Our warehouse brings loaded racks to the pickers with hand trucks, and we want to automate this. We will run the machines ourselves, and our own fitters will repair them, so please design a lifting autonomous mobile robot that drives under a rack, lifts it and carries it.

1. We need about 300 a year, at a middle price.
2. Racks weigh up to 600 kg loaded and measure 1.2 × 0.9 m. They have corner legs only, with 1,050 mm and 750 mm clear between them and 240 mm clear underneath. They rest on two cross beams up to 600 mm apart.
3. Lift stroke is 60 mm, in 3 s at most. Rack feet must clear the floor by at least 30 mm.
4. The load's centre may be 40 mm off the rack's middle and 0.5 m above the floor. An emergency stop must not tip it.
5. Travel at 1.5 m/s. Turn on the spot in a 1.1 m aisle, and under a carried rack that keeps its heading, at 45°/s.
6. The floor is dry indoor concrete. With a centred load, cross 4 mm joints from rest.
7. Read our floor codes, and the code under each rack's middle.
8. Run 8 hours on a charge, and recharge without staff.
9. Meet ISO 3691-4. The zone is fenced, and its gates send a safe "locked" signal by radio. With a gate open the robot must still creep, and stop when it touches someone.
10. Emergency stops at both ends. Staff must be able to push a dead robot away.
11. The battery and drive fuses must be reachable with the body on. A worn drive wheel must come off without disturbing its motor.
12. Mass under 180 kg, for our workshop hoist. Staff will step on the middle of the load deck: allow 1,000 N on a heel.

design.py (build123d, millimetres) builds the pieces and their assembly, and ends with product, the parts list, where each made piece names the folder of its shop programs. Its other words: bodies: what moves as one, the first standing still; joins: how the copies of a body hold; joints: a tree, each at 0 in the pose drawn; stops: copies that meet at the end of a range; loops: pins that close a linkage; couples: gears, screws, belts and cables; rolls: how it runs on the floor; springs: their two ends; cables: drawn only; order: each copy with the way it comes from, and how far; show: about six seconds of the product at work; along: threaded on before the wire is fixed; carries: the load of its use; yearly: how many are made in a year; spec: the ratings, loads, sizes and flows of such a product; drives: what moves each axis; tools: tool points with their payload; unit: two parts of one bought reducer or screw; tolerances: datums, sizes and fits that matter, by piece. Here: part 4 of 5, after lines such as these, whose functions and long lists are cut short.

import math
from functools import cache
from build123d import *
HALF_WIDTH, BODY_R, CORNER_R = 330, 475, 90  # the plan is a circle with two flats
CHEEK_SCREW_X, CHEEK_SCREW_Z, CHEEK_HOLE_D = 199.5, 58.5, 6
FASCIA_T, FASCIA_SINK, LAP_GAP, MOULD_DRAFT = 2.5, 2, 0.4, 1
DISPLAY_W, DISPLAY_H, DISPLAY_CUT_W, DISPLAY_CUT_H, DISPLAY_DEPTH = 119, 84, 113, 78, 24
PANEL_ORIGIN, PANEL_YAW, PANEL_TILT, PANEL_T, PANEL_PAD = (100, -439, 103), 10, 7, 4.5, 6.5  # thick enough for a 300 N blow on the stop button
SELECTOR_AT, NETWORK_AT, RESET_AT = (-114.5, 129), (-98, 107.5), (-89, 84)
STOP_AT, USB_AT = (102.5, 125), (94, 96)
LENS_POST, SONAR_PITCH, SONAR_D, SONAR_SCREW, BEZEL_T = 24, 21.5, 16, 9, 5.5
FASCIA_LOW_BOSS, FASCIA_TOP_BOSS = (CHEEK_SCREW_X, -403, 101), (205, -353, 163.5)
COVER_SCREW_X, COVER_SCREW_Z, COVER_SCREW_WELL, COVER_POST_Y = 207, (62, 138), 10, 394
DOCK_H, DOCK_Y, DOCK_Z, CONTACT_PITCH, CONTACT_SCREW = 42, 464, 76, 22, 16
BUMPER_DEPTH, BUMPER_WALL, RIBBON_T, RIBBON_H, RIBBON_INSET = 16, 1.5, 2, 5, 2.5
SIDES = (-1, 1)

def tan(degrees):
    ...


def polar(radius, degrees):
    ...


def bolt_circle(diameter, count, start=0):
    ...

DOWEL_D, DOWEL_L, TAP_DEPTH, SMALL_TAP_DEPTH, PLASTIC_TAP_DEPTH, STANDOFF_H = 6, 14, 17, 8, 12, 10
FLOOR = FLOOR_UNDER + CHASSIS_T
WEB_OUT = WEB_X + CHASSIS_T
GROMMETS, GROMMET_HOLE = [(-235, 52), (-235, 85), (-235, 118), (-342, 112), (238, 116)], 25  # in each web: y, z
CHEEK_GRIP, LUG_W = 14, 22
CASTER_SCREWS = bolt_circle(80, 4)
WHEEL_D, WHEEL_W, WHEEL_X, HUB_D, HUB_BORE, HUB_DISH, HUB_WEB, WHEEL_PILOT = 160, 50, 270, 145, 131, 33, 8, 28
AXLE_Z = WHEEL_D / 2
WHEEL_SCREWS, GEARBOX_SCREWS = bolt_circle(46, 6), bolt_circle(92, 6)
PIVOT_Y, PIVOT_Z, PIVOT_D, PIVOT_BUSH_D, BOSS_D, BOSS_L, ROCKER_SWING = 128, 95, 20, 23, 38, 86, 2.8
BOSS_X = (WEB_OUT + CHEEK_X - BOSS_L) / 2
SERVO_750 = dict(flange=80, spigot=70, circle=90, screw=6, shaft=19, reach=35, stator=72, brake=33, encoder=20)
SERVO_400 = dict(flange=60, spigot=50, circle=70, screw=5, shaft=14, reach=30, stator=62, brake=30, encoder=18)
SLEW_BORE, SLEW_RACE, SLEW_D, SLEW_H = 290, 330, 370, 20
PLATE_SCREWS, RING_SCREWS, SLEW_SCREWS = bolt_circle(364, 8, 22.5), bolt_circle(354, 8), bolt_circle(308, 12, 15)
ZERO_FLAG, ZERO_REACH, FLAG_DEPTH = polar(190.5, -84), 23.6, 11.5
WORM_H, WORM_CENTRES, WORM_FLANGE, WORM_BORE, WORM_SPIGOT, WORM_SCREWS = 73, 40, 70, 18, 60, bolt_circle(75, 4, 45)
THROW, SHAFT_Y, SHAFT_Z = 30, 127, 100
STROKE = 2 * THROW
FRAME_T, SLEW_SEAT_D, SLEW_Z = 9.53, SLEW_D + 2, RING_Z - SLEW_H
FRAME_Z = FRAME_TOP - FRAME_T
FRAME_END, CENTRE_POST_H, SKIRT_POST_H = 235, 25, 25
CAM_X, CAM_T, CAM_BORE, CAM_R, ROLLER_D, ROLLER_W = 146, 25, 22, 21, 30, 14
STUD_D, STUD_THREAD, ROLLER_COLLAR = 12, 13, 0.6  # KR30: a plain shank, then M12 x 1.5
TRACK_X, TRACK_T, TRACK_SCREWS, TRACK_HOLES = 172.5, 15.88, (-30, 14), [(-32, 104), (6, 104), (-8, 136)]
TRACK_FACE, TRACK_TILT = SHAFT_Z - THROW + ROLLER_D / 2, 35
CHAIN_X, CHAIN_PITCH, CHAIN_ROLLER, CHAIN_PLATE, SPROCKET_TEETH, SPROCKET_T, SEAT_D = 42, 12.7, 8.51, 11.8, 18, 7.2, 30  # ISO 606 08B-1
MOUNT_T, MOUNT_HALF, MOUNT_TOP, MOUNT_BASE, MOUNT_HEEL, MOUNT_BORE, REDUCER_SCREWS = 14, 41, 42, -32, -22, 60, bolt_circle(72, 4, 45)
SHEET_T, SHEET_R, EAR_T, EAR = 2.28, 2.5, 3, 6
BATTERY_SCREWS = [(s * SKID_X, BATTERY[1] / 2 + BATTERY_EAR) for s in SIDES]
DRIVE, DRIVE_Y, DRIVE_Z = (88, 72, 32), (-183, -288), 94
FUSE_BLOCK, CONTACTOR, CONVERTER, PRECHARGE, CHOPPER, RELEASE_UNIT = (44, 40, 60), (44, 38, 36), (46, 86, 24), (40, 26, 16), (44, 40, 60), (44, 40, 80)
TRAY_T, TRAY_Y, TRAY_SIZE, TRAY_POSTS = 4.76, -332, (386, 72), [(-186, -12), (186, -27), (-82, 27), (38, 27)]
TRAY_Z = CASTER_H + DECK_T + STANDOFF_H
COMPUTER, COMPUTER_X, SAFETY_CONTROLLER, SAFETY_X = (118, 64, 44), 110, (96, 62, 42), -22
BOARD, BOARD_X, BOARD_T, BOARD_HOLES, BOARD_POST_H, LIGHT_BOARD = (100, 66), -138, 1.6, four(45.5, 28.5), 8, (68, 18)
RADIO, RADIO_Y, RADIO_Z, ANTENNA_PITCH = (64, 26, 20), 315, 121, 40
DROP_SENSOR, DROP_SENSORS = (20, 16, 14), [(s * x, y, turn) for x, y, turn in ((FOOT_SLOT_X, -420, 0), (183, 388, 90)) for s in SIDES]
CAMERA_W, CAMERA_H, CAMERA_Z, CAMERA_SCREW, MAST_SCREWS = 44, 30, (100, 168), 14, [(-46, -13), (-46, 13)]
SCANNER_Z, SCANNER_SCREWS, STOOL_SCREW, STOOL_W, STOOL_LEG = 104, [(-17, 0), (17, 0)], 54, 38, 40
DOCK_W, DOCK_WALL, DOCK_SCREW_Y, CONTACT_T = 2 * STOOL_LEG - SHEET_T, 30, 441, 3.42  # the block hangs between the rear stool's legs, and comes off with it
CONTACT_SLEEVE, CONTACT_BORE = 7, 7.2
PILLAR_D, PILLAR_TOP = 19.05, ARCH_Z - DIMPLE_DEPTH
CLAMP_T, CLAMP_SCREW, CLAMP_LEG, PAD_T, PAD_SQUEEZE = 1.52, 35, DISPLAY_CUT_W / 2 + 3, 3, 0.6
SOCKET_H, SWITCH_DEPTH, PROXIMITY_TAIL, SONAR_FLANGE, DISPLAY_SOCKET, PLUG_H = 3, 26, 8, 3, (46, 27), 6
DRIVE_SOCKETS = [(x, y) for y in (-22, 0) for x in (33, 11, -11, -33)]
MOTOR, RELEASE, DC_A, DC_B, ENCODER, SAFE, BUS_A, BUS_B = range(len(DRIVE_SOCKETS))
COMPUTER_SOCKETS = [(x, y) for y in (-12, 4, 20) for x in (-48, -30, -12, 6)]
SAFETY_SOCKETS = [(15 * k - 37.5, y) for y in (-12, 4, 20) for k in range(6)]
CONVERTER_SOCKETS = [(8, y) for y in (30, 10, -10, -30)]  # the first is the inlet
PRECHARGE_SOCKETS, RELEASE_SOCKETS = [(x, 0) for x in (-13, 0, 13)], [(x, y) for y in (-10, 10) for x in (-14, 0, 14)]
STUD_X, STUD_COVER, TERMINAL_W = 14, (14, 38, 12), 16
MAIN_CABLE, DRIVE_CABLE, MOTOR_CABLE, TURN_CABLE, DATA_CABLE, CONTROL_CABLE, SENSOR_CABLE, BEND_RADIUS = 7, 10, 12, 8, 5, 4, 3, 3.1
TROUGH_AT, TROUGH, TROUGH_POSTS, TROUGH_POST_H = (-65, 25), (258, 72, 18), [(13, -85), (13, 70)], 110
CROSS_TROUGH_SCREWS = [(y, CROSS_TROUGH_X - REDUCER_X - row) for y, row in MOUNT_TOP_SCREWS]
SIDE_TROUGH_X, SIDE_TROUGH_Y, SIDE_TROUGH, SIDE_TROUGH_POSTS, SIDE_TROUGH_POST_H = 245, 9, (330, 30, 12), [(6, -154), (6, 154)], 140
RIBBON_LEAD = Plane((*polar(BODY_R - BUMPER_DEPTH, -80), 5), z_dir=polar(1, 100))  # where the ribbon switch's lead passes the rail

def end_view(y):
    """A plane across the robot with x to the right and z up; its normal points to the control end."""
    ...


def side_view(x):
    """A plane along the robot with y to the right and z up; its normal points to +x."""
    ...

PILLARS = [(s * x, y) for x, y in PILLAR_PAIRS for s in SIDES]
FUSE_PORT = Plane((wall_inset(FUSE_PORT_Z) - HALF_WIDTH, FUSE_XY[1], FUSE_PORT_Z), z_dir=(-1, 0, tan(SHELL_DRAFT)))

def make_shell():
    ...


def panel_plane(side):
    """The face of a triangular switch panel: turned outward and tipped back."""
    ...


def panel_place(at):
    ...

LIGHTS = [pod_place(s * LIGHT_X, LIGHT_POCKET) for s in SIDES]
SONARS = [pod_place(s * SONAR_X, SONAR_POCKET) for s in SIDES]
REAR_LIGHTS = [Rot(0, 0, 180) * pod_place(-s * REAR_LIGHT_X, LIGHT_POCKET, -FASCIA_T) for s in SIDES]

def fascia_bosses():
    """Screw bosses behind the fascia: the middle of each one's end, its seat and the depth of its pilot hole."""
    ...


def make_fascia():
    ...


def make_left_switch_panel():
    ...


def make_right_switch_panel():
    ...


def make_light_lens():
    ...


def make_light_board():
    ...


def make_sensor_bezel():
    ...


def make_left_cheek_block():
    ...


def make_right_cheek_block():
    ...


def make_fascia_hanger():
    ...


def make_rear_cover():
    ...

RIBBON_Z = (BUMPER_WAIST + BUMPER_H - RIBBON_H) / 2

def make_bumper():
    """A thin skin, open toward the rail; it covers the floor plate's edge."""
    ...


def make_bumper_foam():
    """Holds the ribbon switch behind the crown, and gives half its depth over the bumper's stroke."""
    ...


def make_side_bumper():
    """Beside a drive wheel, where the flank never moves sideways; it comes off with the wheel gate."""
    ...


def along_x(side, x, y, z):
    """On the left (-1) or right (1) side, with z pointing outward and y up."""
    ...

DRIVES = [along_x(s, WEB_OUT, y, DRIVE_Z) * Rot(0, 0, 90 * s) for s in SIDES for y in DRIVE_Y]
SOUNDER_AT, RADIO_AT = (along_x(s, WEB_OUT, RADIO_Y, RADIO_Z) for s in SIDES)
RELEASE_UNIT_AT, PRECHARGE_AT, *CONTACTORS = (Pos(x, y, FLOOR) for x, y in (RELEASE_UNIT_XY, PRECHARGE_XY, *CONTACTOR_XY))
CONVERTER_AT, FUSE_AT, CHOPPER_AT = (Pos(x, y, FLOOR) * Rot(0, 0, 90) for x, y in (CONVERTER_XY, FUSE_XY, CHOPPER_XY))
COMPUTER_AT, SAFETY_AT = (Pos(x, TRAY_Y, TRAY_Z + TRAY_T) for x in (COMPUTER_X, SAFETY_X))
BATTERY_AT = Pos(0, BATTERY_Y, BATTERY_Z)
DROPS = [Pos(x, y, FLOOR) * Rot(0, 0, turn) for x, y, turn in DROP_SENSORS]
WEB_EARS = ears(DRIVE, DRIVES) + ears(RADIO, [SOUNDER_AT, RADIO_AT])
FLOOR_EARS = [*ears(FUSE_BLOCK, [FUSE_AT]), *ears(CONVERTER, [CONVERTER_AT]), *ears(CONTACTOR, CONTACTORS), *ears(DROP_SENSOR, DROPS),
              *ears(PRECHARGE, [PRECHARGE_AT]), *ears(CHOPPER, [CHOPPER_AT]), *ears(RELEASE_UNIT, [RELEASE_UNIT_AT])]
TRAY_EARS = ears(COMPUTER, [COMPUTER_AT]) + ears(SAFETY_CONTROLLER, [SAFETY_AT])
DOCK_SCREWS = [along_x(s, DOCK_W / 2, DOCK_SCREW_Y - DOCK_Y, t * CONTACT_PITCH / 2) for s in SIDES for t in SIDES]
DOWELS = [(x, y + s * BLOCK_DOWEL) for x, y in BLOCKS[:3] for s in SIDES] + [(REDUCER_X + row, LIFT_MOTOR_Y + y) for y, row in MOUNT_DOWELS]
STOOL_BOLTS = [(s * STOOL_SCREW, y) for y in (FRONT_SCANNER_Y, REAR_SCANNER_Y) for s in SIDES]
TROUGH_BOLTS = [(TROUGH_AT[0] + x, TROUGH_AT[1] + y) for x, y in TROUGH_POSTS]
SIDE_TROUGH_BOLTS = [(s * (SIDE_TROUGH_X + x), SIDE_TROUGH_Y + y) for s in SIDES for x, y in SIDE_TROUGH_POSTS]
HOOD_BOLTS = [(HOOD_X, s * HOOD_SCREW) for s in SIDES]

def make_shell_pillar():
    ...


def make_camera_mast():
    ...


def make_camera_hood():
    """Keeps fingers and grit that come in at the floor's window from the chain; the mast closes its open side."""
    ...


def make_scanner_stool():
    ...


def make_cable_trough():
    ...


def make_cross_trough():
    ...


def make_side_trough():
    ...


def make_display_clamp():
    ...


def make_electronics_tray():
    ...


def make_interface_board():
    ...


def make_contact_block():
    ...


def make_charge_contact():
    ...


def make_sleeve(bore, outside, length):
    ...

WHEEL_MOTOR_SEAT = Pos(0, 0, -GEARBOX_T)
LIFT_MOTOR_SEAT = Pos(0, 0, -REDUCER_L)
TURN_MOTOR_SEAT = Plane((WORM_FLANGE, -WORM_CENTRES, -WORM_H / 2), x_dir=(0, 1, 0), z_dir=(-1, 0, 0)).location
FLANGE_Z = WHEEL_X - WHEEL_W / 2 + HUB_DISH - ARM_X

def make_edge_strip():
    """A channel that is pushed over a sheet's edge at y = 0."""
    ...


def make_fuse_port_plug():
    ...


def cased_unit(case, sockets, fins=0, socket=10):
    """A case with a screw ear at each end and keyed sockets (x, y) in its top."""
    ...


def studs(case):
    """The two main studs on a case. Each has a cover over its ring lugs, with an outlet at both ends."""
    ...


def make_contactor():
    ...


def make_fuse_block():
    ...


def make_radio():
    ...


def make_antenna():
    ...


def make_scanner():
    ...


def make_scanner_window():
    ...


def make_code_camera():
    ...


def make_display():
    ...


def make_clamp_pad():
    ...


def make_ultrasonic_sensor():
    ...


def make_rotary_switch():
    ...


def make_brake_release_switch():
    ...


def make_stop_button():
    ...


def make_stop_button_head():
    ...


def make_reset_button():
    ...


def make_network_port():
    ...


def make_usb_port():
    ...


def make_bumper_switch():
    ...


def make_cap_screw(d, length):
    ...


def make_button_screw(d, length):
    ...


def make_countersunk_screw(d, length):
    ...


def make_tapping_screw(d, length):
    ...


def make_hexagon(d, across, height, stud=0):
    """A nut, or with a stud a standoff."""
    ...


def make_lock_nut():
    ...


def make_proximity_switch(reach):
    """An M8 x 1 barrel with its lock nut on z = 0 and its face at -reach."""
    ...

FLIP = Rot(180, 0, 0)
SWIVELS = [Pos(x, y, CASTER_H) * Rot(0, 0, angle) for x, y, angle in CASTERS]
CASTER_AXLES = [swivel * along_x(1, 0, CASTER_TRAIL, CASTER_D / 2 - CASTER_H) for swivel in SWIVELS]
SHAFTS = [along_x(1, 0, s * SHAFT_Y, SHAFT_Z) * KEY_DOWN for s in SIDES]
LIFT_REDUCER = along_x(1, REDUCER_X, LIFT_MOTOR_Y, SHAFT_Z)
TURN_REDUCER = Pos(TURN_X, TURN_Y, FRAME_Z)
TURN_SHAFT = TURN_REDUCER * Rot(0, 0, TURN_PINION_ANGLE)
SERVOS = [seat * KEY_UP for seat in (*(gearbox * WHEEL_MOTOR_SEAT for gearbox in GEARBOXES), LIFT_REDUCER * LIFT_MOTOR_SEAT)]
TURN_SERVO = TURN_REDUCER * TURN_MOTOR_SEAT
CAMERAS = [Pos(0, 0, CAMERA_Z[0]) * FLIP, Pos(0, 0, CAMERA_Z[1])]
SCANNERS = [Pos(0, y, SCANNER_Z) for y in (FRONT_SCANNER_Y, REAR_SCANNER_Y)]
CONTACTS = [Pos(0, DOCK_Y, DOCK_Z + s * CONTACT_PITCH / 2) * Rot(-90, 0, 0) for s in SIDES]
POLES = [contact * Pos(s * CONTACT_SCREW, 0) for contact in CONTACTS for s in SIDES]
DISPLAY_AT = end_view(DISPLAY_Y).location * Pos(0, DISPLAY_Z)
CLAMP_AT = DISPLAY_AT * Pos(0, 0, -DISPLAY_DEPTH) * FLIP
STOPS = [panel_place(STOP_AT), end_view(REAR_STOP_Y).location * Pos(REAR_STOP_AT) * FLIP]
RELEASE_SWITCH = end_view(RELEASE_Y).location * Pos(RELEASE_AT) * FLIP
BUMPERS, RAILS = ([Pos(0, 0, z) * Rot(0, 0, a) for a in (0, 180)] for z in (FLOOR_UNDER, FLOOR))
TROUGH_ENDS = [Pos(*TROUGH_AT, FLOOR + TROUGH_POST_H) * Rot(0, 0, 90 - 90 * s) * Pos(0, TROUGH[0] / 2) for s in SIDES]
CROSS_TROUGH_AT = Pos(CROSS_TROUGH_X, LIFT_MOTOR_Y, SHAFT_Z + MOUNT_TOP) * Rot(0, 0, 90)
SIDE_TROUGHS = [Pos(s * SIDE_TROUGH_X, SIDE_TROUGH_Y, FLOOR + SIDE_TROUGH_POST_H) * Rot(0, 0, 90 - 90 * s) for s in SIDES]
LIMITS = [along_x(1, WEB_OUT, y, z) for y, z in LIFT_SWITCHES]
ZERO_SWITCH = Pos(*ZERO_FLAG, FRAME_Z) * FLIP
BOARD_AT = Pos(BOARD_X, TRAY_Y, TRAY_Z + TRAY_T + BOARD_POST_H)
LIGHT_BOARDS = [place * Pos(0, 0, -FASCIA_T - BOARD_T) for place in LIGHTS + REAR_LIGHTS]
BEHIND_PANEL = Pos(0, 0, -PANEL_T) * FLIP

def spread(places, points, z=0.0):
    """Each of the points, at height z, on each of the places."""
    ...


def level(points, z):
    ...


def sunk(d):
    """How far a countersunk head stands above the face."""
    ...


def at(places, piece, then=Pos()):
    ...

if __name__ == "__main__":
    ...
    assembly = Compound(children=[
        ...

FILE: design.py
        *at(spread([BATTERY_AT], BATTERY_SCREWS, EAR_T + 1.6), make_cap_screw(6, 12)),  # Battery screw
        *at(DRIVES, cased_unit(DRIVE, DRIVE_SOCKETS, fins=5, socket=TERMINAL_W)),  # Servo drive
        FUSE_AT * make_fuse_block(),  # Fuse block-1
        *at(CONTACTORS, make_contactor()),  # Contactor
        PRECHARGE_AT * cased_unit(PRECHARGE, PRECHARGE_SOCKETS),  # Precharge relay-1
        CHOPPER_AT * cased_unit(CHOPPER, [(0, 0)], fins=7, socket=TERMINAL_W),  # Brake chopper-1
        RELEASE_UNIT_AT * cased_unit(RELEASE_UNIT, RELEASE_SOCKETS),  # Brake release unit-1
        CONVERTER_AT * cased_unit(CONVERTER, CONVERTER_SOCKETS, fins=4),  # Converter-1
        RADIO_AT * make_radio(),  # Radio-1
        *at([RADIO_AT * Pos(s * ANTENNA_PITCH / 2, 0, RADIO[2]) for s in SIDES], make_antenna()),  # Antenna
        SOUNDER_AT * cased_unit(RADIO, [(0, 0)], fins=3),  # Sounder-1
        *at(DROPS, cased_unit(DROP_SENSOR, [(0, 0)])),  # Drop sensor
        *at(WEB_EARS + FLOOR_EARS + TRAY_EARS, make_button_screw(4, 8)),  # Unit screw
        *at(LIMITS, make_proximity_switch(WEB_OUT - TRACK_X - TRACK_T - 1.2)),  # Lift limit sensor
        ZERO_SWITCH * make_proximity_switch(ZERO_REACH),  # Turntable zero sensor-1
        *at(spread([Pos(0, TRAY_Y)], TRAY_POSTS, TRAY_Z - STANDOFF_H), make_hexagon(4, 7, STANDOFF_H, 6)),  # Tray standoff
        Pos(0, TRAY_Y, TRAY_Z) * make_electronics_tray(),  # Electronics tray-1
        *at(spread([Pos(0, TRAY_Y)], TRAY_POSTS, TRAY_Z + TRAY_T), make_cap_screw(4, 10)),  # Tray screw
        COMPUTER_AT * cased_unit(COMPUTER, COMPUTER_SOCKETS, fins=5),  # Navigation computer-1
        SAFETY_AT * cased_unit(SAFETY_CONTROLLER, SAFETY_SOCKETS),  # Safety controller-1
        *at(spread([BOARD_AT], BOARD_HOLES, -BOARD_POST_H), make_hexagon(3, 5.5, BOARD_POST_H, 4)),  # Board standoff
        BOARD_AT * make_interface_board(),  # Interface board-1
        *at(spread([BOARD_AT], BOARD_HOLES, BOARD_T), make_button_screw(3, 6)),  # Board screw
        Pos(0, 0, FLOOR) * make_camera_hood(),  # Camera hood-1
        *at(level(HOOD_BOLTS, FLOOR + EAR_T), make_button_screw(4, 8)),  # Hood screw
        Pos(0, 0, FLOOR) * make_camera_mast(),  # Camera mast-1
        *at(CAMERAS, make_code_camera()),  # Code camera
        *at([along_x(-1, CAMERA_W / 2 + SHEET_T, s * CAMERA_SCREW, z) for z in CAMERA_Z for s in SIDES], make_button_screw(4, 8)),  # Camera screw
        *at(SCANNERS, make_scanner_stool(), Pos(0, 0, FLOOR - SCANNER_Z)),  # Scanner stool
        *at(SCANNERS, make_scanner()),  # Laser scanner
        *at(SCANNERS, make_scanner_window()),  # Scanner window
        *at(spread(SCANNERS, SCANNER_SCREWS, -SHEET_T), make_button_screw(4, 8), FLIP),  # Scanner screw
        *at(level(STOOL_BOLTS + MAST_SCREWS, FLOOR + SHEET_T), make_button_screw(5, 8)),  # Foot screw
        *at(level(TROUGH_BOLTS, FLOOR), make_hexagon(5, 8, TROUGH_POST_H, 6)),  # Trough standoff
        Pos(*TROUGH_AT, FLOOR + TROUGH_POST_H) * make_cable_trough(),  # Cable trough-1
        *at(TROUGH_ENDS, make_edge_strip()),  # Edge strip
        *at(level(TROUGH_BOLTS, FLOOR + TROUGH_POST_H + CLAMP_T), make_button_screw(5, 8)),  # Trough screw
        CROSS_TROUGH_AT * make_cross_trough(),  # Cross trough-1
        *at(spread([CROSS_TROUGH_AT], CROSS_TROUGH_SCREWS, CLAMP_T), make_button_screw(4, 8)),  # Cross trough screw
        *at(level(SIDE_TROUGH_BOLTS, FLOOR), make_hexagon(5, 8, SIDE_TROUGH_POST_H, 6)),  # Side trough standoff
        *at(SIDE_TROUGHS, make_side_trough()),  # Side trough
        *at(spread(SIDE_TROUGHS, SIDE_TROUGH_POSTS, CLAMP_T), make_button_screw(5, 8)),  # Trough screw
        Pos(0, DOCK_Y, DOCK_Z) * make_contact_block(),  # Contact block-1
        *at([Pos(0, DOCK_Y, DOCK_Z) * place for place in DOCK_SCREWS], make_button_screw(4, 12), Pos(0, 0, SHEET_T)),  # Dock screw
        *at(CONTACTS, make_charge_contact()),  # Charge contact
        *at(POLES, make_countersunk_screw(4, 40), Pos(0, 0, CONTACT_T + sunk(4))),  # Contact screw
        *at(POLES, make_sleeve(4.3, CONTACT_SLEEVE, DOCK_WALL), FLIP),  # Contact sleeve
        *at(POLES, make_sleeve(4.3, 9, 0.8), FLIP * Pos(0, 0, DOCK_WALL)),  # Contact washer
        *at(POLES, make_lock_nut(), FLIP * Pos(0, 0, DOCK_WALL + 0.8)),  # Contact nut

        *at(level(PILLARS, FLOOR), make_shell_pillar()),  # Shell pillar
        Pos() * make_shell(),  # Shell-1
        FUSE_PORT.location * make_fuse_port_plug(),  # Fuse port plug-1
        *at(level(PILLARS, PILLAR_TOP), make_sleeve(5.3, 15, 1.2)),  # Shell washer
        *at(level(PILLARS, PILLAR_TOP + 1.2), make_button_screw(5, 12)),  # Shell screw
        Pos(-CHEEK_SCREW_X, FASCIA_LOW_BOSS[1], CHEEK_SCREW_Z) * make_left_cheek_block(),  # Left cheek block-1
        Pos(CHEEK_SCREW_X, FASCIA_LOW_BOSS[1], CHEEK_SCREW_Z) * make_right_cheek_block(),  # Right cheek block-1
        *at([end_view(FASCIA_LOW_BOSS[1] - CHEEK_GRIP).location * Pos(s * CHEEK_SCREW_X, CHEEK_SCREW_Z) for s in SIDES], make_cap_screw(3, 20)),  # Cheek screw
        *at([Pos(s * FASCIA_TOP_BOSS[0], *FASCIA_TOP_BOSS[1:]) for s in SIDES], make_fascia_hanger()),  # Fascia hanger
        Pos() * make_fascia(),  # Fascia-1
        *at([Pos(end + (0, 4, 0)) for end, _, _ in fascia_bosses()[6:]], make_tapping_screw(2.9, 13), Rot(-90, 0, 0)),  # Fascia screw
        panel_plane(-1).location * make_left_switch_panel(),  # Left switch panel-1
        panel_plane(1).location * make_right_switch_panel(),  # Right switch panel-1
        *at([Pos(end + (0, PANEL_PAD, 0)) for end, _, _ in fascia_bosses()[:6]], make_tapping_screw(2.9, 13), Rot(-90, 0, 0)),  # Panel screw
        panel_place(SELECTOR_AT) * make_rotary_switch(),  # Rotary switch-1
        panel_place(SELECTOR_AT) * BEHIND_PANEL * make_sleeve(22, 27, 4),  # Rotary switch nut-1
        panel_place(NETWORK_AT) * make_network_port(),  # Network port-1
        panel_place(USB_AT) * make_usb_port(),  # USB port-1
        *at([panel_place(NETWORK_AT), panel_place(USB_AT)], make_sleeve(20, 24, 4), BEHIND_PANEL),  # Port nut
        panel_place(RESET_AT) * make_reset_button(),  # Reset button-1
        *at(STOPS, make_stop_button()),  # Emergency stop button
        *at(STOPS, make_stop_button_head()),  # Emergency stop head
        RELEASE_SWITCH * make_brake_release_switch(),  # Brake release switch-1
        *at([STOPS[0], STOPS[1] * Pos(0, 0, PANEL_T - FASCIA_T), panel_place(RESET_AT), RELEASE_SWITCH * Pos(0, 0, PANEL_T - FASCIA_T)],
            make_sleeve(16, 20, 4), BEHIND_PANEL),  # Button nut
        DISPLAY_AT * make_display(),  # Display-1
        *at([DISPLAY_AT * Pos(s * CLAMP_LEG, 0, -FASCIA_T) for s in SIDES], make_clamp_pad()),  # Clamp pad
        CLAMP_AT * make_display_clamp(),  # Display clamp-1
        *at([CLAMP_AT * Pos(s * CLAMP_SCREW, 0, CLAMP_T) for s in SIDES], make_button_screw(4, 8)),  # Display screw
        *at(LIGHTS + REAR_LIGHTS, make_light_lens()),  # Light lens
        *at(LIGHT_BOARDS, make_light_board()),  # Light board
        *at([board * Pos(s * LENS_POST, 0) for board in LIGHT_BOARDS for s in SIDES], make_tapping_screw(2.2, 6.5), FLIP),  # Light screw
        *at(SONARS, make_sensor_bezel()),  # Sensor bezel
        *at(SONARS, make_ultrasonic_sensor()),  # Ultrasonic sensor
        *at([pod * Pos(0, s * SONAR_SCREW, -FASCIA_T - SONAR_FLANGE) for pod in SONARS for s in SIDES], make_tapping_screw(2.2, 9.5), FLIP),  # Sensor screw
        Pos() * make_rear_cover(),  # Rear cover-1
        *at([Pos(s * COVER_SCREW_X, COVER_POST_Y + FASCIA_T, z) for s in SIDES for z in COVER_SCREW_Z], make_cap_screw(4, 10), Rot(-90, 0, 0)),  # Cover screw
        *at(BUMPERS, make_bumper_foam(), Pos(0, 0, BUMPER_WALL)),  # Bumper foam
        *at(BUMPERS, make_bumper_switch(), Pos(0, 0, RIBBON_Z)),  # Bumper switch
        *at(BUMPERS, make_bumper()),  # Bumper
        *at(BUMPERS, make_side_bumper(), end_view(0).location * Pos(-HALF_WIDTH, 0)),  # Side bumper
    ])


# ---------------------------------------------------------------- pieces
def made(material, finish, *names):
    return {name: {"folder": name.lower().replace(" ", "_"), "material": material, "finish": finish} for name in names}


def unit(name, material, finish, grams, *threads):
    return {"bought": name, "material": material, "finish": finish, "grams": grams, **({"threads": list(threads)} if threads else {})}


def thread(d, start, end, male=False, pitch=None):
    return {"male": male, "d": d, "pitch": pitch or {3: 0.5, 4: 0.7, 5: 0.8, 6: 1, 8: 1.25}[d], "from": list(start), "to": list(end)}


def axial(d, z0, z1, male=False, pitch=None):
    return thread(d, (0, 0, z0), (0, 0, z1), male, pitch)


def tapped(d, points, z0, z1, place=Pos()):
    return [thread(d, (place * Pos(x, y, z0)).position, (place * Pos(x, y, z1)).position) for x, y in points]


def servo_threads(size, seat):
    return tapped(size["screw"], bolt_circle(size["circle"], 4, 45), 0, 10, seat)


SERVO = "brushless servo motor 48 V 750 W, 2.39 N m, 3000 rpm, with spring-applied brake 3.2 N m and 17-bit absolute encoder"
SMALL_SERVO = "brushless servo motor 48 V 400 W, 1.27 N m, 3000 rpm, with spring-applied brake 1.5 N m and 17-bit absolute encoder"
GEARBOX = "two-stage planetary wheel gearbox 15:1, flange output on taper roller bearings for 3 kN radial, oil seal, 60 N m, 120 N m peak"
LIFT_GEARBOX = "planetary reducer size 80, 100:1, 120 N m, with taper roller output bearings for 5 kN radial"
TURN_GEARBOX = "worm reducer size 040, 50:1, hollow shaft 18, 39 N m, with built-in slip clutch set to 39 N m"
SHAFT_BEARING = "sealed spherical roller bearing 25 x 52 x 23"
PINION_BEARING = "sealed ball bearing 6006-2RS, 30 x 55 x 13"

SLEWING = "four-point contact slewing bearing 290 x 370 x 20 with lip seals, static 120 kN"
CASTER = "low twin-wheel swivel castor, crowned polyurethane wheels 50 x 21 on ball bearings, 300 kg"
SCANNER = "laser scanner 24 V 3 W, 10 m, with zone outputs"  # a head this small has no safety rating: see the speed limits under the stop circuit
STOP = "emergency stop button 16 mm, 26 mm head, twist release, 3 NC"
SCREWS = {
    "ISO4762 M8x16": ["Caster screw", "Stop screw"], "ISO4762 M8x20": ["Wheel screw", "Track screw"],
    "ISO4762 M6x12": ["Bracket screw", "Battery screw"], "ISO4762 M6x16": ["Cup screw", "Servo screw", "Pinion screw", "Gate screw"], "ISO4762 M6x20": ["Turn reducer screw"],
    "ISO4762 M6x25": ["Gearbox screw", "Reducer screw", "Slewing screw"], "ISO4762 M5x16": ["Guide screw", "Turn servo screw"],
    "ISO4762 M4x10": ["Zero flag screw", "Cover screw", "Tray screw"], "ISO10642 M8x25": ["Long floor screw"],
    "ISO10642 M8x20": ["Floor screw", "Plate screw"], "ISO10642 M6x30": ["Ring screw"], "ISO10642 M4x40": ["Contact screw"],
    "ISO7380 M5x8": ["Foot screw", "Trough screw"], "ISO7380 M5x12": ["Shell screw"], "ISO7380 M3x6": ["Board screw"],
    "ISO7380 M4x8": ["Unit screw", "Camera screw", "Scanner screw", "Display screw", "Guard screw", "Skirt screw", "Hood screw", "Shaft guard screw", "Cross trough screw"],
    "ISO4026 M6x8": ["Set screw"], "ISO4026 M5x12": ["Pin set screw"], "ISO4762 M4x20": ["Cable clamp screw"], "ISO4762 M6x30": ["Lift pinion screw"], "ISO7380 M4x12": ["Dock screw"],
}
OTHER_FASTENERS = {
    "Fascia screw": "TAPPING 2.9x13", "Panel screw": "TAPPING 2.9x13", "Light screw": "TAPPING 2.2x6.5", "Sensor screw": "TAPPING 2.2x9.5",
    "Contact nut": "ISO10511 M4", "Contact washer": "ISO7089 M4", "Battery washer": "ISO7089 M6", "Dowel": "ISO2338 6x14", "Slewing dowel": "ISO2338 6x14",
}
PIECES = {
    **made("structural steel S355", "#262628 paint", "Floor plate", "Side web", "Cross rib", "Floor rib", "Outrigger", "Bulkhead", "Caster deck", "Pivot cheek",
           "Shell lug", "Cover post", "Battery stop", "Battery wall", "Wheel gate", "Post socket"),
    **made("mild steel S235", "#262628 paint", "Bumper rail", "Battery skid"),
    **made("aluminium 5052-H32", "#262628 paint", "Centre guard"),
    **made("structural steel S355", "grey paint", "Rocker arm", "Pivot boss", "Caster shelf", "Lift frame"),
    **made("structural steel S355", "#505052 paint", "Top plate"),
    **made("mild steel S235", "zinc steel", "Spring bracket", "Camera mast", "Scanner stool", "Display clamp", "Cable trough", "Cross trough", "Side trough"),
    **made("aluminium 5052-H32", "aluminium", "Electronics tray"),
    **made("steel C45", "blackened steel", "Pivot pin", "Guide post", "Ring gear"),
    **made("alloy steel 42CrMo4", "blackened steel", "Cam shaft", "Lift cam", "Lift gear", "Lift pinion", "Turn pinion"),
    **made("wear steel 450 HB", "blackened steel", "Cam track"),
    **made("aluminium 6061-T6", "aluminium", "Wheel hub", "Bearing block", "Lift motor mount", "Guide housing", "Shell pillar", "Spring cup"),
    **made("acetal (POM)", "white plastic", "Chain shoe"),
    **made("acetal (POM)", "black plastic", "Contact block"),
    **made("spring steel", "steel", "Rocker spring"),
    **made("TPU", "#202020 plastic", "Tyre"),
    **made("copper", "copper", "Charge contact"),
    **made("ABS", "#1010f0 plastic", "Shell", "Left cheek block", "Right cheek block", "Fascia hanger"),
    **made("ABS", "#38383a plastic", "Fascia", "Rear cover", "Lift skirt", "Camera hood"),
    **made("PA12", "#58585a plastic", "Left switch panel", "Right switch panel", "Sensor bezel", "Cable clamp", "Shaft guard", "Short shaft guard"),
    **made("PC", "#46e00a plastic", "Light lens"),
    **made("acrylic", "clear", "Camera window"),
    **made("rubber EPDM", "black rubber", "Bumper", "Side bumper"),
    **made("foam", "dark grey plastic", "Bumper foam"),
    **made("FR4", "green plastic", "Light board", "Interface board"),
    **{name: {"bought": f"{size} with nylon patch"} for size, names in SCREWS.items() for name in names},
    **{name: {"bought": size} for name, size in OTHER_FASTENERS.items()},
    "Cheek screw": {"bought": "ISO4762 M3x20 with nylon patch", "finish": "blackened steel"},
    "Shaft bearing inner ring": unit(SHAFT_BEARING, "bearing steel 100Cr6", "steel", 70),
    "Shaft bearing outer ring": unit(SHAFT_BEARING, "bearing steel 100Cr6", "steel", 170),
    "Pinion bearing inner ring": unit(PINION_BEARING, "bearing steel 100Cr6", "steel", 40),
    "Pinion bearing outer ring": unit(PINION_BEARING, "bearing steel 100Cr6", "steel", 80),
    "Servo stator": unit(SERVO, "aluminium", "black paint", 1500),
    "Servo rotor": unit(SERVO, "steel", "steel", 750),
    "Servo brake": unit(SERVO, "steel", "dark grey paint", 600),
    "Servo encoder": unit(SERVO, "PA6", "black plastic", 100),
    "Turn servo stator": unit(SMALL_SERVO, "aluminium", "black paint", 750),
    "Turn servo rotor": unit(SMALL_SERVO, "steel", "steel", 350),
    "Turn servo brake": unit(SMALL_SERVO, "steel", "dark grey paint", 350),
    "Turn servo encoder": unit(SMALL_SERVO, "PA6", "black plastic", 60),
    "Wheel gearbox case": unit(GEARBOX, "steel", "steel", 1800, *tapped(6, GEARBOX_SCREWS, 0, -14), *servo_threads(SERVO_750, WHEEL_MOTOR_SEAT)),
    "Wheel gearbox input": unit(GEARBOX, "steel", "steel", 60),
    "Wheel gearbox output": unit(GEARBOX, "steel", "steel", 780, *tapped(8, WHEEL_SCREWS, FLANGE_Z, FLANGE_Z - 15)),
    "Lift reducer case": unit(LIFT_GEARBOX, "steel", "steel", 2100, *tapped(6, REDUCER_SCREWS, 0, -13), *servo_threads(SERVO_750, LIFT_MOTOR_SEAT)),
    "Lift reducer input": unit(LIFT_GEARBOX, "steel", "steel", 60),
    "Lift reducer output": unit(LIFT_GEARBOX, "steel", "steel", 350, axial(6, 47, 31)),
    "Turn reducer case": unit(TURN_GEARBOX, "aluminium", "aluminium", 1400, *tapped(6, WORM_SCREWS, 0, -14), *servo_threads(SERVO_400, TURN_MOTOR_SEAT)),
    "Turn reducer input": unit(TURN_GEARBOX, "steel", "steel", 130),
    "Turn reducer output": unit(TURN_GEARBOX, "bronze", "bronze", 650),
    "Slewing inner ring": unit(SLEWING, "steel", "steel", 2700),
    "Slewing outer ring": unit(SLEWING, "steel", "steel", 3000, *tapped(6, RING_SCREWS, SLEW_H, 2)),
    "Caster flange": unit(CASTER, "steel", "zinc steel", 480, *tapped(8, CASTER_SCREWS, 0, -9)),
    "Caster fork": unit(CASTER, "steel", "blackened steel", 290),
    "Caster wheel": unit(CASTER, "polyurethane", "#1c1c1c plastic", 115),
    "Cam roller": unit("needle roller cam follower KR30, sealed, fitted with thread lock", "steel", "steel", 90, axial(STUD_D, -CAM_T, STUD_THREAD - CAM_T, True, 1.5)),
    "Sprocket": unit("sprocket 08B-1, 18 teeth, bore 30, keyway 8", "steel C45", "steel", 400, thread(6, (-26, 0, 14), (-SEAT_D / 2, 0, 14))),
    "Timing chain": unit("roller chain 08B-1, simplex, 58 pitches", "steel", "grey steel", 515),
    "Cam key": unit("parallel key DIN 6885 A 6 x 6 x 20", "steel C45", "steel", 5),
    "Pinion key": unit("parallel key DIN 6885 A 6 x 6 x 32", "steel C45", "steel", 9),
    "Sprocket key": unit("parallel key DIN 6885 A 8 x 7 x 25", "steel C45", "steel", 10),
    "Gear key": unit("parallel key DIN 6885 A 8 x 7 x 40", "steel C45", "steel", 17),
    "Pivot bush": unit("flanged composite bush 20 x 23 x 21.5, PTFE on bronze", "bronze", "bronze", 20),
    "Guide bush": unit("sintered bronze bush 20 x 26 x 30", "sintered bronze", "bronze", 44),
    "Pivot circlip": unit("shaft circlip DIN 471 20 x 1.2, groove 19 x 1.3", "spring steel", "blackened spring steel", 1.3),
    "Rocker buffer": unit("rubber buffer 20 x 15, stud M6 x 6", "rubber", "black rubber", 12, axial(6, -6, 0, True)),
    "Lift buffer": unit("self-adhesive rubber washer 20 x 25 x 3", "rubber NBR", "black rubber", 0.7),
    "Clamp pad": unit("self-adhesive rubber strip 5 x 30 x 3", "rubber EPDM", "black rubber", 0.5),
    "Contact sleeve": unit("round brass spacer 4.3 x 7 x 30", "brass", "brass", 6),
    "Grommet": unit("rubber grommet, bore 22, for a 25 mm hole in 6.35 mm plate", "rubber", "black rubber", 2),
    "Edge strip": unit("self-adhesive rubber edge strip, U channel for 1.5 mm sheet, 65 long", "rubber EPDM", "black rubber", 0.9),
    "Fuse port plug": unit("closed rubber grommet for a 50 mm hole in a 3 mm wall", "rubber", "black rubber", 14),
    "Lead sleeve": unit("rubber cable sleeve 3.2 x 5 x 8", "rubber", "black rubber", 0.1),
    "Pinion washer": unit("shaft end washer 6.4 x 25 x 4", "steel", "zinc steel", 14),
    "Stop washer": unit("large washer ISO 7093 M8", "steel", "zinc steel", 6),
    "Shell washer": unit("large washer ISO 7093 M5", "steel", "blackened steel", 1.5),
    "Tray standoff": unit("hexagon standoff M4 x 10, male and female", "steel", "zinc steel", 3, axial(4, -6, 0, True), axial(4, STANDOFF_H, 1.5)),
    "Skirt standoff": unit("hexagon standoff M4 x 25, male and female", "steel", "zinc steel", 7, axial(4, -6, 0, True), axial(4, SKIRT_POST_H, SKIRT_POST_H - 12)),
    "Centre standoff": unit("hexagon standoff M4 x 25, male and female", "steel", "zinc steel", 7, axial(4, -6, 0, True), axial(4, CENTRE_POST_H, CENTRE_POST_H - 12)),
    "Trough standoff": unit("hexagon standoff M5 x 110, male and female", "steel", "zinc steel", 46, axial(5, -6, 0, True), axial(5, TROUGH_POST_H, TROUGH_POST_H - 12)),
    "Side trough standoff": unit("hexagon standoff M5 x 140, male and female", "steel", "zinc steel", 59, axial(5, -6, 0, True),
                                 axial(5, SIDE_TROUGH_POST_H, SIDE_TROUGH_POST_H - 12)),
    "Board standoff": unit("hexagon standoff M3 x 8, male and female", "brass", "brass", 1.5, axial(3, -4, 0, True), axial(3, BOARD_POST_H, 1.5)),
    "Battery": unit("LiFePO4 battery pack 48 V 24 Ah, 50 A steady, 120 A for 10 s, with BMS protection, thermistor, shunt, 63 A breaker, "
                    "control outlet with 10 A fuse and switched charge port", "steel", "#30507a paint", 11500),
    "Servo drive": unit("servo driver 48 V, 20 A, 60 A peak, CAN, brake output, separate logic supply, two-channel STO and encoder output", "aluminium", "black paint", 320),
    "Fuse block": unit("fuse block 58 V with minus bar and two slow branch fuses 35 A, 10 x 38, in screw-cap holders", "PA6", "red plastic", 130),
    "Contactor": unit("DC contactor 48 V 100 A with mirror contact, coil 24 V with suppressor", "PA6", "light grey plastic", 190),
    "Precharge relay": unit("precharge relay 48 V 5 A with 22 ohm resistor, coil 24 V", "aluminium", "aluminium", 40),
    "Brake chopper": unit("brake chopper for a 48 V bus, with resistor for 1 kJ a stop and thermal cut-out", "aluminium", "aluminium", 220),
    "Brake release unit": unit("brake release module 24 V 1.5 A with its own NiMH reserve, trickle charger and fuse", "ABS", "light grey plastic", 230),
    "Converter": unit("DC-DC converter 48 V to 24 V, 150 W", "aluminium", "aluminium", 260),
    "Navigation computer": unit("fanless navigation computer 24 V 20 W with inertial unit, CAN, USB and Ethernet", "aluminium", "dark grey paint", 520),
    "Safety controller": unit("two-channel safety controller 24 V 3 W with speed monitor, contactor feedback and safe Ethernet protocol", "PC", "yellow plastic", 280),
    "Radio": unit("Wi-Fi radio 24 V 3 W, powered over Ethernet", "ABS", "light grey plastic", 60,
                  *(thread(6, (s * ANTENNA_PITCH / 2, 0, RADIO[2]), (s * ANTENNA_PITCH / 2, 0, RADIO[2] + 7), True, 0.75) for s in SIDES)),
    "Antenna": unit("Wi-Fi stub antenna", "ABS", "black plastic", 8, axial(6, 0, 8, pitch=0.75)),
    "Sounder": unit("warning sounder 24 V 1 W", "ABS", "black plastic", 40),
    "Drop sensor": unit("time-of-flight drop sensor 24 V, CAN", "ABS", "black plastic", 10),
    "Lift limit sensor": unit("inductive proximity sensor M8 x 1, 24 V PNP, short, with lock nut", "brass", "nickel", 12, axial(8, -12, 0, True, 1)),
    "Turntable zero sensor": unit("inductive proximity sensor M8 x 1, 24 V PNP, with lock nut", "brass", "nickel", 15, axial(8, -22, 0, True, 1)),
    "Code camera": unit("code reading camera 24 V 3 W with ring light", "aluminium", "black paint", 120,
                        *tapped(4, [(s * CAMERA_SCREW, 0) for s in SIDES], 0, 8, side_view(-CAMERA_W / 2).location)),
    "Laser scanner": unit(SCANNER, "aluminium", "#1c1c1c paint", 160, *tapped(4, SCANNER_SCREWS, 0, 8)),
    "Scanner window": unit(SCANNER, "PC", "#747476 plastic", 20),
    "Display": unit("touch display 5.6 inch, 24 V 4 W, with front gasket", "glass", "#5c5c5e plastic", 260,
                    *tapped(4, [(s * CLAMP_SCREW, 0) for s in SIDES], -DISPLAY_DEPTH, 8 - DISPLAY_DEPTH)),
    "Ultrasonic sensor": unit("twin ultrasonic range sensor 24 V, CAN", "ABS", "#505052 plastic", 18),
    "Rotary switch": unit("short rotary on-off switch, M22 barrel, 27 mm knob, 48 V 2 A", "PA6", "#262626 plastic", 18, axial(22, -11, 0, True, 1)),
    "Rotary switch nut": unit("panel ring nut M22 x 1", "PA6", "grey plastic", 1, axial(22, 0, 4, pitch=1)),
    "Network port": unit("panel network socket, M20", "PA6", "#454547 plastic", 12, axial(20, -11, 0, True, 1)),
    "USB port": unit("panel USB-A socket, M20", "PA6", "#454547 plastic", 12, axial(20, -11, 0, True, 1)),
    "Port nut": unit("panel ring nut M20 x 1", "PA6", "grey plastic", 1, axial(20, 0, 4, pitch=1)),
    "Reset button": unit("panel push button 16 mm, momentary, 3 A, ring lit 24 V", "PA6", "white plastic", 10, axial(16, -11, 0, True, 1)),
    "Emergency stop button": unit(STOP, "PA6", "black plastic", 10, axial(16, -11, 0, True, 1)),
    "Emergency stop head": unit(STOP, "PA6", "#3030ff plastic", 5),
    "Brake release switch": unit("panel key switch 16 mm, spring return to off, 24 V 3 A", "PA6", "black plastic", 20, axial(16, -11, 0, True, 1)),
    "Button nut": unit("panel ring nut M16 x 1", "PA6", "grey plastic", 1, axial(16, 0, 4, pitch=1)),
    "Bumper switch": unit("ribbon switch for safety edges, 2 x 5, 24 V", "rubber", "black rubber", 20),
}


# ---------------------------------------------------------------- bodies, joints and order
def n(name, first=1, last=None):
    """The copies of a piece from first to last."""
    return [f"{name}-{k}" for k in range(first, (last or first) + 1)]


def share(name, k, each):
    """The copies of a piece that belong to the k-th of several like units."""
    return n(name, (k - 1) * each + 1, k * each)


def put(copies, way=None, travel=60):
    return {"put": copies, **({"from": [round(v, 5) for v in way], "travel": travel} if way else {})}


def out(place):
    return Plane(place).z_dir


def hinge(name, on, place, limits=None, moves=None, **more):
    return {"name": name, "type": "hinge", "on": on, "moves": moves or name, "at": list(place.position), "axis": list(out(place)),
            **({"range": limits} if limits else {}), **more}


UP, RIGHT, BACK = Vector(0, 0, 1), Vector(1, 0, 0), Vector(0, 1, 0)
HANDS = [(1, -1, "left"), (2, 1, "right")]
CASTER_NAMES = [("front left", "chassis"), ("front right", "chassis"), ("rear left", "left rocker"), ("rear right", "right rocker")]
CASTER_WHEELS = [(f"{name} {wheel}", f"{name} swivel", axle) for (name, _), axle in zip(CASTER_NAMES, CASTER_AXLES) for wheel in ("caster", "caster twin")]
ON_FLOOR_PLATE = [*n("Cross rib"), *n("Side web", 1, 2), *n("Floor rib", 1, 2), *n("Bulkhead", 1, 2), *n("Outrigger", 1, 2), *n("Pivot cheek", 1, 2), *n("Shell lug", 1, 2),
                  *n("Cover post", 1, 2), *n("Battery wall"), *n("Battery skid", 1, 2), *n("Battery stop", 1, 2), *n("Bumper rail", 1, 2), *n("Post socket", 1, 4)]


def servo(k, name="Servo"):
    return [f"{name} {part}-{k}" for part in ("stator", "brake", "encoder", "rotor")]


def reducer(name, k=1):
    return [f"{name} {part}-{k}" for part in ("case", "input", "output")]


def caster(k):
    return [f"Caster flange-{k}", f"Caster fork-{k}", *share("Caster wheel", k, 2)]


def cam_set(k):
    return [*n("Cam shaft", k), *n("Sprocket", k), *n("Sprocket key", k), *n("Set screw", 4 + k),
            *(copy for name in ("Lift cam", "Cam key", "Cam roller", "Set screw", "Shaft bearing inner ring") for copy in share(name, k, 2))]


BODIES = {
    "chassis": n("Floor plate"),
    **{f"{hand} rocker": [*n("Rocker arm", k), *n("Pivot boss", k), *n("Caster shelf", k), *share("Pivot bush", k, 2), *n("Spring cup", k), *n("Cup screw", k),
                          *n("Wheel gearbox case", k), *share("Gearbox screw", k, 6), *servo(k)[:3], *share("Servo screw", k, 4),
                          *n("Caster flange", k + 2), *share("Caster screw", k + 2, 4)] for k, _, hand in HANDS},
    **{f"{hand} wheel": [*n("Wheel hub", k), *n("Tyre", k), *n("Wheel gearbox output", k), *share("Wheel screw", k, 6)] for k, _, hand in HANDS},
    **{f"{hand} rotor": [*n("Servo rotor", k), *n("Wheel gearbox input", k)] for k, _, hand in HANDS},
    **{f"{name} swivel": n("Caster fork", k) for k, (name, _) in enumerate(CASTER_NAMES, 1)},
    **{name: n("Caster wheel", k) for k, (name, _, _) in enumerate(CASTER_WHEELS, 1)},
    "front cams": cam_set(1),
    "lift cams": [*cam_set(2), *n("Lift gear"), *n("Gear key"), *n("Set screw", 7)],
    "lift pinion": [*n("Lift pinion"), *n("Lift reducer output"), *n("Pinion key"), *n("Pinion washer"), *n("Lift pinion screw"), *n("Pinion bearing inner ring")],
    "lift rotor": [*n("Servo rotor", 3), *n("Lift reducer input")],
    "lift frame": [*n("Lift frame"), *n("Cam track", 1, 4), *n("Track screw", 1, 8), *n("Guide housing", 1, 4), *n("Guide bush", 1, 4), *n("Guide screw", 1, 16),
                   *n("Turn reducer case"), *n("Turn reducer screw", 1, 4), *servo(1, "Turn servo")[:3], *n("Turn servo screw", 1, 4),
                   *n("Slewing inner ring"), *n("Centre guard"), *n("Slewing screw", 1, 12), *n("Turntable zero sensor"),
                   *n("Slewing dowel", 1, 4), *n("Centre standoff", 1, 4), *n("Guard screw", 1, 4), *n("Camera window"),
                   *n("Lift skirt"), *n("Skirt standoff", 1, 4), *n("Skirt screw", 1, 4), *n("Cable clamp", 2), *n("Cable clamp screw", 3, 4)],
    "turntable": [*n("Top plate"), *n("Plate screw", 1, 8), *n("Ring gear"), *n("Ring screw", 1, 8), *n("Zero flag screw"), *n("Slewing outer ring")],
    "turn pinion": [*n("Turn pinion"), *n("Turn reducer output"), *n("Pinion key", 2), *n("Pinion washer", 2), *n("Pinion screw")],
    "turn rotor": [*n("Turn servo rotor"), *n("Turn reducer input")],
}
JOINTS = [
    # on level ground a rocker stands still; it swings through its range only over bumps and dips
    *(hinge(f"{hand} rocker", "chassis", along_x(1, s * (BOSS_X + BOSS_L / 2), PIVOT_Y, PIVOT_Z), [-ROCKER_SWING, ROCKER_SWING], holds_by="load") for _, s, hand in HANDS),
    *(hinge(f"{hand} wheel", f"{hand} rocker", along_x(1, s * WHEEL_X, 0, AXLE_Z)) for _, s, hand in HANDS),
    *(hinge(f"{hand} rotor", f"{hand} rocker", along_x(1, *SERVOS[k - 1].position)) for k, _, hand in HANDS),
    *(hinge(f"{name} swivel", on, place) for (name, on), place in zip(CASTER_NAMES, SWIVELS)),
    *(hinge(*wheel) for wheel in CASTER_WHEELS),
    hinge("lift cams", "chassis", SHAFTS[1] * FLIP, [0, 180]),
    hinge("front cams", "chassis", SHAFTS[0] * FLIP),
    hinge("lift pinion", "chassis", LIFT_REDUCER * FLIP),
    hinge("lift rotor", "chassis", SERVOS[2] * FLIP),
    {"name": "lift", "type": "slide", "on": "chassis", "moves": "lift frame", "at": [0, 0, FRAME_Z], "axis": [0, 0, 1], "range": [0, STROKE]},
    hinge("turntable", "lift frame", Pos(0, 0, SLEW_Z + SLEW_H / 2), [-720, 720]),  # the controller's range: nothing stops it
    hinge("turn pinion", "lift frame", TURN_REDUCER),
    hinge("turn rotor", "lift frame", TURN_SERVO),
]


def rocker_steps(k, side):
    outward = RIGHT * side
    return [
        {"group": f"wheel {k}", "steps": [put(n("Wheel hub", k)), put(n("Tyre", k), outward)]},
        {"group": f"rocker {k}", "steps": [
            put(n("Rocker arm", k)), put(n("Pivot boss", k), outward, 80), put(n("Caster shelf", k), -UP),
            put(n("Pivot bush", 2 * k - 1), -outward), put(n("Pivot bush", 2 * k), outward),
            put(n("Spring cup", k), UP), put(n("Cup screw", k), UP),
            put(caster(k + 2), -UP), put(share("Caster screw", k + 2, 4), UP)]},
        put([f"@rocker {k}"], UP, 200), put(n("Pivot pin", k), outward, 150), put(n("Pivot circlip", k), -outward, 10), put(n("Pin set screw", k), UP),
        {"put": reducer("Wheel gearbox", k), "path": [[-side * 90, 0, 0], [0, 0, 160]]}, put(share("Gearbox screw", k, 6), outward),
        {"put": servo(k), "path": [[-side * 40, 0, 0], [0, 0, 160]]}, {"put": share("Servo screw", k, 4), "path": [[-side * 140, 0, 0], [0, 0, 160]]},
        put([f"@wheel {k}"], outward, 90), put(share("Wheel screw", k, 6), outward),
        put(n("Rocker spring", k), UP, 100),
        {"group": f"spring bracket {k}", "steps": [
            put(n("Spring bracket", k)), put(n("Spring cup", k + 2), -UP), put(n("Cup screw", k + 2), -UP), put(n("Rocker buffer", k + 2), -UP)]},
        put([f"@spring bracket {k}"], UP, 80), put(share("Bracket screw", k, 2), outward)]


def shaft_bearing(end):
    return n("Shaft bearing inner ring", end) + n("Shaft bearing outer ring", end)


def lift_drive_steps(shaft):
    """The pinion passes through the mount's register. The gear is laid into mesh, and the rear shaft pressed through it into its bearing."""
    return [
        {"group": "lift reducer", "steps": [
            put(reducer("Lift reducer")), put(n("Pinion key"), UP, 10), put(n("Lift pinion"), RIGHT),
            put(n("Pinion bearing inner ring") + n("Pinion bearing outer ring"), RIGHT), put(n("Pinion washer"), RIGHT), put(n("Lift pinion screw"), RIGHT)]},
        {"group": "rear shaft", "steps": [*shaft, put(n("Gear key"), -UP)]},
        put(n("Lift motor mount")), put(shaft_bearing(4), -RIGHT, 80), put(["@lift reducer"], -RIGHT, 90), put(n("Reducer screw", 1, 4), RIGHT, 100),
        put(servo(3), -RIGHT), put(share("Servo screw", 3, 4), -RIGHT, 130),
        put(n("Lift gear"), -BACK, 110), put(["@rear shaft"], -RIGHT, 330), put(n("Set screw", 7), UP)]


def shaft_steps(k):
    shaft = [put(n("Cam shaft", k)), put(n("Sprocket key", k), -UP), put(n("Sprocket", k), RIGHT, 150), put(n("Set screw", 4 + k), UP)]
    steps = [*shaft, put(n("Shaft guard"), -RIGHT, 210), put(n("Short shaft guard"), RIGHT, 110)] if k == 1 else lift_drive_steps(shaft)
    for end, way in ((2 * k - 1, -RIGHT), (2 * k, RIGHT)):
        if end < 4:
            steps += [put(shaft_bearing(end), way), put(n("Bearing block", end), way)]
        steps += [put(n("Cam key", end), -UP), put(n("Lift cam", end), way), put(n("Set screw", end), UP), put(n("Cam roller", end), way)]
    return [{"group": f"cam shaft {k}", "steps": steps}, put([f"@cam shaft {k}"], UP, 160), put(share("Floor screw", k, 4), -UP)]


def light_steps(k, place):
    return [put(n("Light lens", k), out(place), 20), put(n("Light board", k), -out(place), 15), put(share("Light screw", k, 2), -out(place), 15)]


def switch_steps(body, nut, place):
    return [put(body, out(place), 40), put(nut, -out(place), 30)]


# The chassis stands on an open trestle, so that a driver reaches the screws under its floor.
ORDER = [
    {"group": "welded chassis", "steps": [put(n("Floor plate")), *(put([copy], UP, 160) for copy in ON_FLOOR_PLATE), put(n("Caster deck"), UP, 120)]},
    put(["@welded chassis"]),
    *(put(share("Grommet", k, len(GROMMETS)), RIGHT * side, 20) for k, side, _ in HANDS), put(n("Dowel", 1, len(DOWELS)) + n("Rocker buffer", 1, 2), UP),
    *(put(n("Lead sleeve", k), out(rail * RIBBON_LEAD.location), 10) for k, rail in enumerate(RAILS, 1)),
    put(caster(1), -UP, 80), put(caster(2), -UP, 80), put(n("Caster screw", 1, 8), UP),
    *(step for k, side, _ in HANDS for step in rocker_steps(k, side)),
    put(n("Wheel gate", 1, 2), UP), put(n("Gate screw", 1, 4), UP),
    put([*n("Fuse block"), *n("Converter"), *n("Contactor", 1, 2), *n("Drop sensor", 1, 4), *n("Precharge relay"), *n("Brake chopper"), *n("Brake release unit")], UP, 150),
    put(n("Unit screw", 13, 34), UP), put(n("Cable clamp"), UP), put(n("Cable clamp screw", 1, 2), UP),

    *shaft_steps(1), put(n("Shaft guard screw", 1, 4), UP), *shaft_steps(2), put(n("Floor screw", 9, 12), -UP),
    {"put": n("Timing chain"), "in_place": "wound"},  # laid on with all cams down, and closed by its connecting link
    put(n("Chain shoe"), -RIGHT, 30), put(n("Long floor screw", 1, 2), -UP),

    {"group": "cameras", "steps": [put(n("Camera mast")), put(n("Code camera", 1, 2), RIGHT), put(n("Camera screw", 1, 4), -RIGHT)]},
    *({"group": f"scanner {k}", "steps": [put(n("Scanner stool", k)), put(n("Laser scanner", k) + n("Scanner window", k), UP),
                                         put(share("Scanner screw", k, 2), -UP)]} for k in (1, 2)),
    {"group": "dock", "steps": [put(n("Contact block")), put(n("Contact sleeve", 1, 4), BACK), put(n("Charge contact", 1, 2), BACK), put(n("Contact screw", 1, 4), BACK),
                                put(n("Contact washer", 1, 4), -BACK), put(n("Contact nut", 1, 4), -BACK)]},
    {"group": "tail", "steps": [put(["@scanner 2"]), put(["@dock"], BACK), put(n("Dock screw", 1, 2), -RIGHT), put(n("Dock screw", 3, 4), RIGHT)]},
    # in service the pack leaves the way it comes in, with only the far-end cover and the tail taken off
    put(n("Battery"), BACK, 240), put(n("Battery washer", 1, 2), UP), put(n("Battery screw", 1, 2), UP),
    put(n("Camera hood"), UP, 160), put(n("Hood screw", 1, 2), UP),
    put(["@cameras"], UP, 160), put(["@scanner 1"], UP, 100), put(["@tail"], UP, 100), put(n("Foot screw", 1, 6), UP),
    {"group": "trough", "steps": [put(n("Cable trough")), put(n("Edge strip"), -BACK, 15), put(n("Edge strip", 2), BACK, 15)]},
    put(n("Trough standoff", 1, 2), UP, 120), put(["@trough"], UP), put(n("Trough screw", 1, 2), UP), put(n("Cross trough"), UP), put(n("Cross trough screw", 1, 2), UP),
    put(n("Sounder") + n("Radio"), UP), put(n("Servo drive", 1, 2), -RIGHT), put(n("Unit screw", 1, 4) + n("Unit screw", 9, 10), -RIGHT),
    put(n("Servo drive", 3, 4), RIGHT), put(n("Unit screw", 5, 8) + n("Unit screw", 11, 12), RIGHT), put(n("Antenna", 1, 2), RIGHT),
    {"group": "electronics", "steps": [
        put(n("Electronics tray")), put(n("Board standoff", 1, 4), UP), put(n("Navigation computer") + n("Safety controller"), UP), put(n("Unit screw", 35, 38), UP)]},
    put(n("Tray standoff", 1, 4), UP), put(["@electronics"], UP, 100), put(n("Tray screw", 1, 4), UP), put(n("Interface board"), UP), put(n("Board screw", 1, 4), UP),
    put(n("Side trough standoff", 1, 4), UP, 150), put(n("Side trough", 1, 2), UP), put(n("Trough screw", 3, 6), UP),

    {"group": "lift table", "steps": [
        put(n("Lift frame")), put(reducer("Turn reducer"), -UP), put(n("Turn reducer screw", 1, 4), UP),
        put(servo(1, "Turn servo"), RIGHT), put(n("Turn servo screw", 1, 4), RIGHT, 120),
        put(n("Guide housing", 1, 4), -UP), put(n("Guide screw", 1, 16), UP), put(n("Guide bush", 1, 4), UP, 100),
        put(n("Slewing dowel", 1, 4), UP), put(n("Cable clamp", 2), -UP), put(n("Cable clamp screw", 3, 4), -UP),
        {"group": "turn pinion", "steps": [put(n("Turn pinion")), put(n("Pinion key", 2), Plane(TURN_SHAFT).x_dir)]},
        put(["@turn pinion"], UP, 100), put(n("Pinion washer", 2), -UP), put(n("Pinion screw"), -UP), put(n("Turntable zero sensor"), -UP)]},
    # Each track is hooked over its roller and wedged upright against the web. Two long studs in its screw holes lead the table down, and are then changed for the screws.
    *({"put": share("Cam track", k, 2), "turn": {"at": [0, s * SHAFT_Y, SHAFT_Z - THROW], "axis": [1, 0, 0], "angle": -TRACK_TILT},
       "path": [[0, *polar(18, 180 - TRACK_TILT)], [0, 0, 160]]} for k, s in enumerate(SIDES, 1)),
    put(n("Guide post", 1, 4), UP, 160), put(n("Floor screw", 13, 16), -UP), put(n("Lift buffer", 1, 4), UP, 120),
    put(["@lift table"], UP, 160), put(n("Track screw", 1, 8), UP), put(n("Lift limit sensor", 1, 2), RIGHT, 15),
    put(n("Lift buffer", 5, 8), UP), put(n("Stop washer", 1, 4), UP), put(n("Stop screw", 1, 4), UP),
    put(n("Slewing inner ring") + n("Slewing outer ring"), UP), put(n("Slewing screw", 1, 12), UP),
    put(n("Skirt standoff", 1, 4) + n("Centre standoff", 1, 4), UP), put(n("Centre guard"), UP), put(n("Guard screw", 1, 4), UP), put(n("Camera window"), UP),
    {"group": "ring gear", "steps": [put(n("Ring gear")), put(n("Zero flag screw"), -UP)]}, put(["@ring gear"], UP), put(n("Ring screw", 1, 8), UP),

    put(n("Shell pillar", 1, 4), UP, 160), put(n("Floor screw", 17, 20), -UP),
    {"group": "fascia", "steps": [
        put(n("Fascia")), put(n("Left switch panel") + n("Right switch panel"), BACK, 100), put(n("Panel screw", 1, 6), BACK),
        *switch_steps(n("Rotary switch"), n("Rotary switch nut"), panel_place(SELECTOR_AT)),
        *switch_steps(n("Network port"), n("Port nut", 1), panel_place(NETWORK_AT)),
        *switch_steps(n("Reset button"), n("Button nut", 3), panel_place(RESET_AT)),
        *switch_steps(n("USB port"), n("Port nut", 2), panel_place(USB_AT)),
        *switch_steps(n("Emergency stop button") + n("Emergency stop head"), n("Button nut"), STOPS[0]),
        put(n("Display"), -BACK), put(n("Clamp pad", 1, 2), BACK), put(n("Display clamp"), BACK), put(n("Display screw", 1, 2), BACK),
        *light_steps(1, LIGHTS[0]), *light_steps(2, LIGHTS[1]),
        *(step for k, pod in enumerate(SONARS, 1) for step in (
            put(n("Sensor bezel", k), out(pod), 20), put(n("Ultrasonic sensor", k), -out(pod), 15), put(share("Sensor screw", k, 2), -out(pod), 15)))]},
    {"group": "shell", "steps": [
        put(n("Shell")), put(n("Fuse port plug"), FUSE_PORT.z_dir, 20), put(n("Left cheek block") + n("Right cheek block"), BACK), put(n("Fascia hanger", 1, 2), -UP),
        put(["@fascia"], -BACK, 130), put(n("Fascia screw", 1, 4), BACK)]},
    put(["@shell"], UP, 200), put(n("Shell washer", 1, 4), UP), put(n("Shell screw", 1, 4), UP), put(n("Cheek screw", 1, 2), -BACK),
    # the fascia's leads are plugged in through the shell's opening, which the skirt then closes
    put(n("Lift skirt"), UP, 90), put(n("Skirt screw", 1, 4), UP),
    {"group": "rear cover", "steps": [
        put(n("Rear cover")), *light_steps(3, REAR_LIGHTS[0]), *light_steps(4, REAR_LIGHTS[1]),
        *switch_steps(n("Emergency stop button", 2) + n("Emergency stop head", 2), n("Button nut", 2), STOPS[1]),
        *switch_steps(n("Brake release switch"), n("Button nut", 4), RELEASE_SWITCH)]},
    put(["@rear cover"], BACK, 90), put(n("Cover screw", 1, 4), BACK),
    *(put(n(name, k), BACK * side, 400) for k, side, _ in HANDS for name in ("Bumper foam", "Bumper switch", "Bumper")),
    *(put(n("Side bumper", k), RIGHT * side) for k, side, _ in HANDS),
    put(n("Top plate"), UP), put(n("Plate screw", 1, 8), UP),
]


# ---------------------------------------------------------------- harness
def port(place, at=(0, 0, 0), way=(0, 0, 1)):
    """Where a cable leaves a unit, and which way."""
    return Axis(at, way).located(place)


def top_ports(place, case, sockets):
    return [port(place, (x, y, case[2] + SOCKET_H)) for x, y in sockets]


def stud_ports(place, case):
    """For each of the two studs, the outlets at both ends of its cover."""
    return [[port(place * stud, (0, s * STUD_COVER[1] / 2, STUD_COVER[2] / 2), (0, s, 0)) for s in SIDES] for stud in studs(case)]


def servo_ports(place, size, side):
    """The angled plugs for power and encoder."""
    x, way = size["flange"] / 2, (0, side, 0)
    return {MOTOR: port(place, (x + 8, side * 7, 10 - size["stator"]), way),
            ENCODER: port(place, (x + 4, side * 8, -size["stator"] - size["brake"] - size["encoder"] / 2), way)}


def mark(body, point, way):
    return [body, [round(v, 2) for v in point], [round(v, 4) for v in way]]


def run(body, d, points):
    """Straight lengths from point to point, with a bend at each corner."""
    ways = [(b - a).normalized() for a, b in zip(points, points[1:])]
    marks = [mark(body, points[0], ways[0])]
    for corner, come, go in zip(points[1:], ways, ways[1:]):
        half = come.get_angle(go) / 2
        setback = BEND_RADIUS * d * tan(half)
        middle = [mark(body, corner + (go - come).normalized() * setback * tan(half / 2), (come + go).normalized())] if half > 25 else []
        marks += [mark(body, corner - come * setback, come), *middle, mark(body, corner + go * setback, go)] if half > 3 else [mark(body, corner, go)]
    return marks + [mark(body, points[-1], ways[-1])]


def cable(d, start, end, leads=(), corners=(), loop=()):
    """leads are the lengths from the ports to the first and last corner. loop rides on a moving body, and from it the cable hangs free to start."""
    first, last = ([p.position + p.direction * leads[k]] if leads else [] for k, p in enumerate((start, end)))
    laid = run("chassis", d, [start.position, *first, *map(Vector, corners), *last, end.position])
    return {"d": d, "finish": "orange rubber" if d >= MAIN_CABLE else "black rubber", "through": [*loop, *laid]}
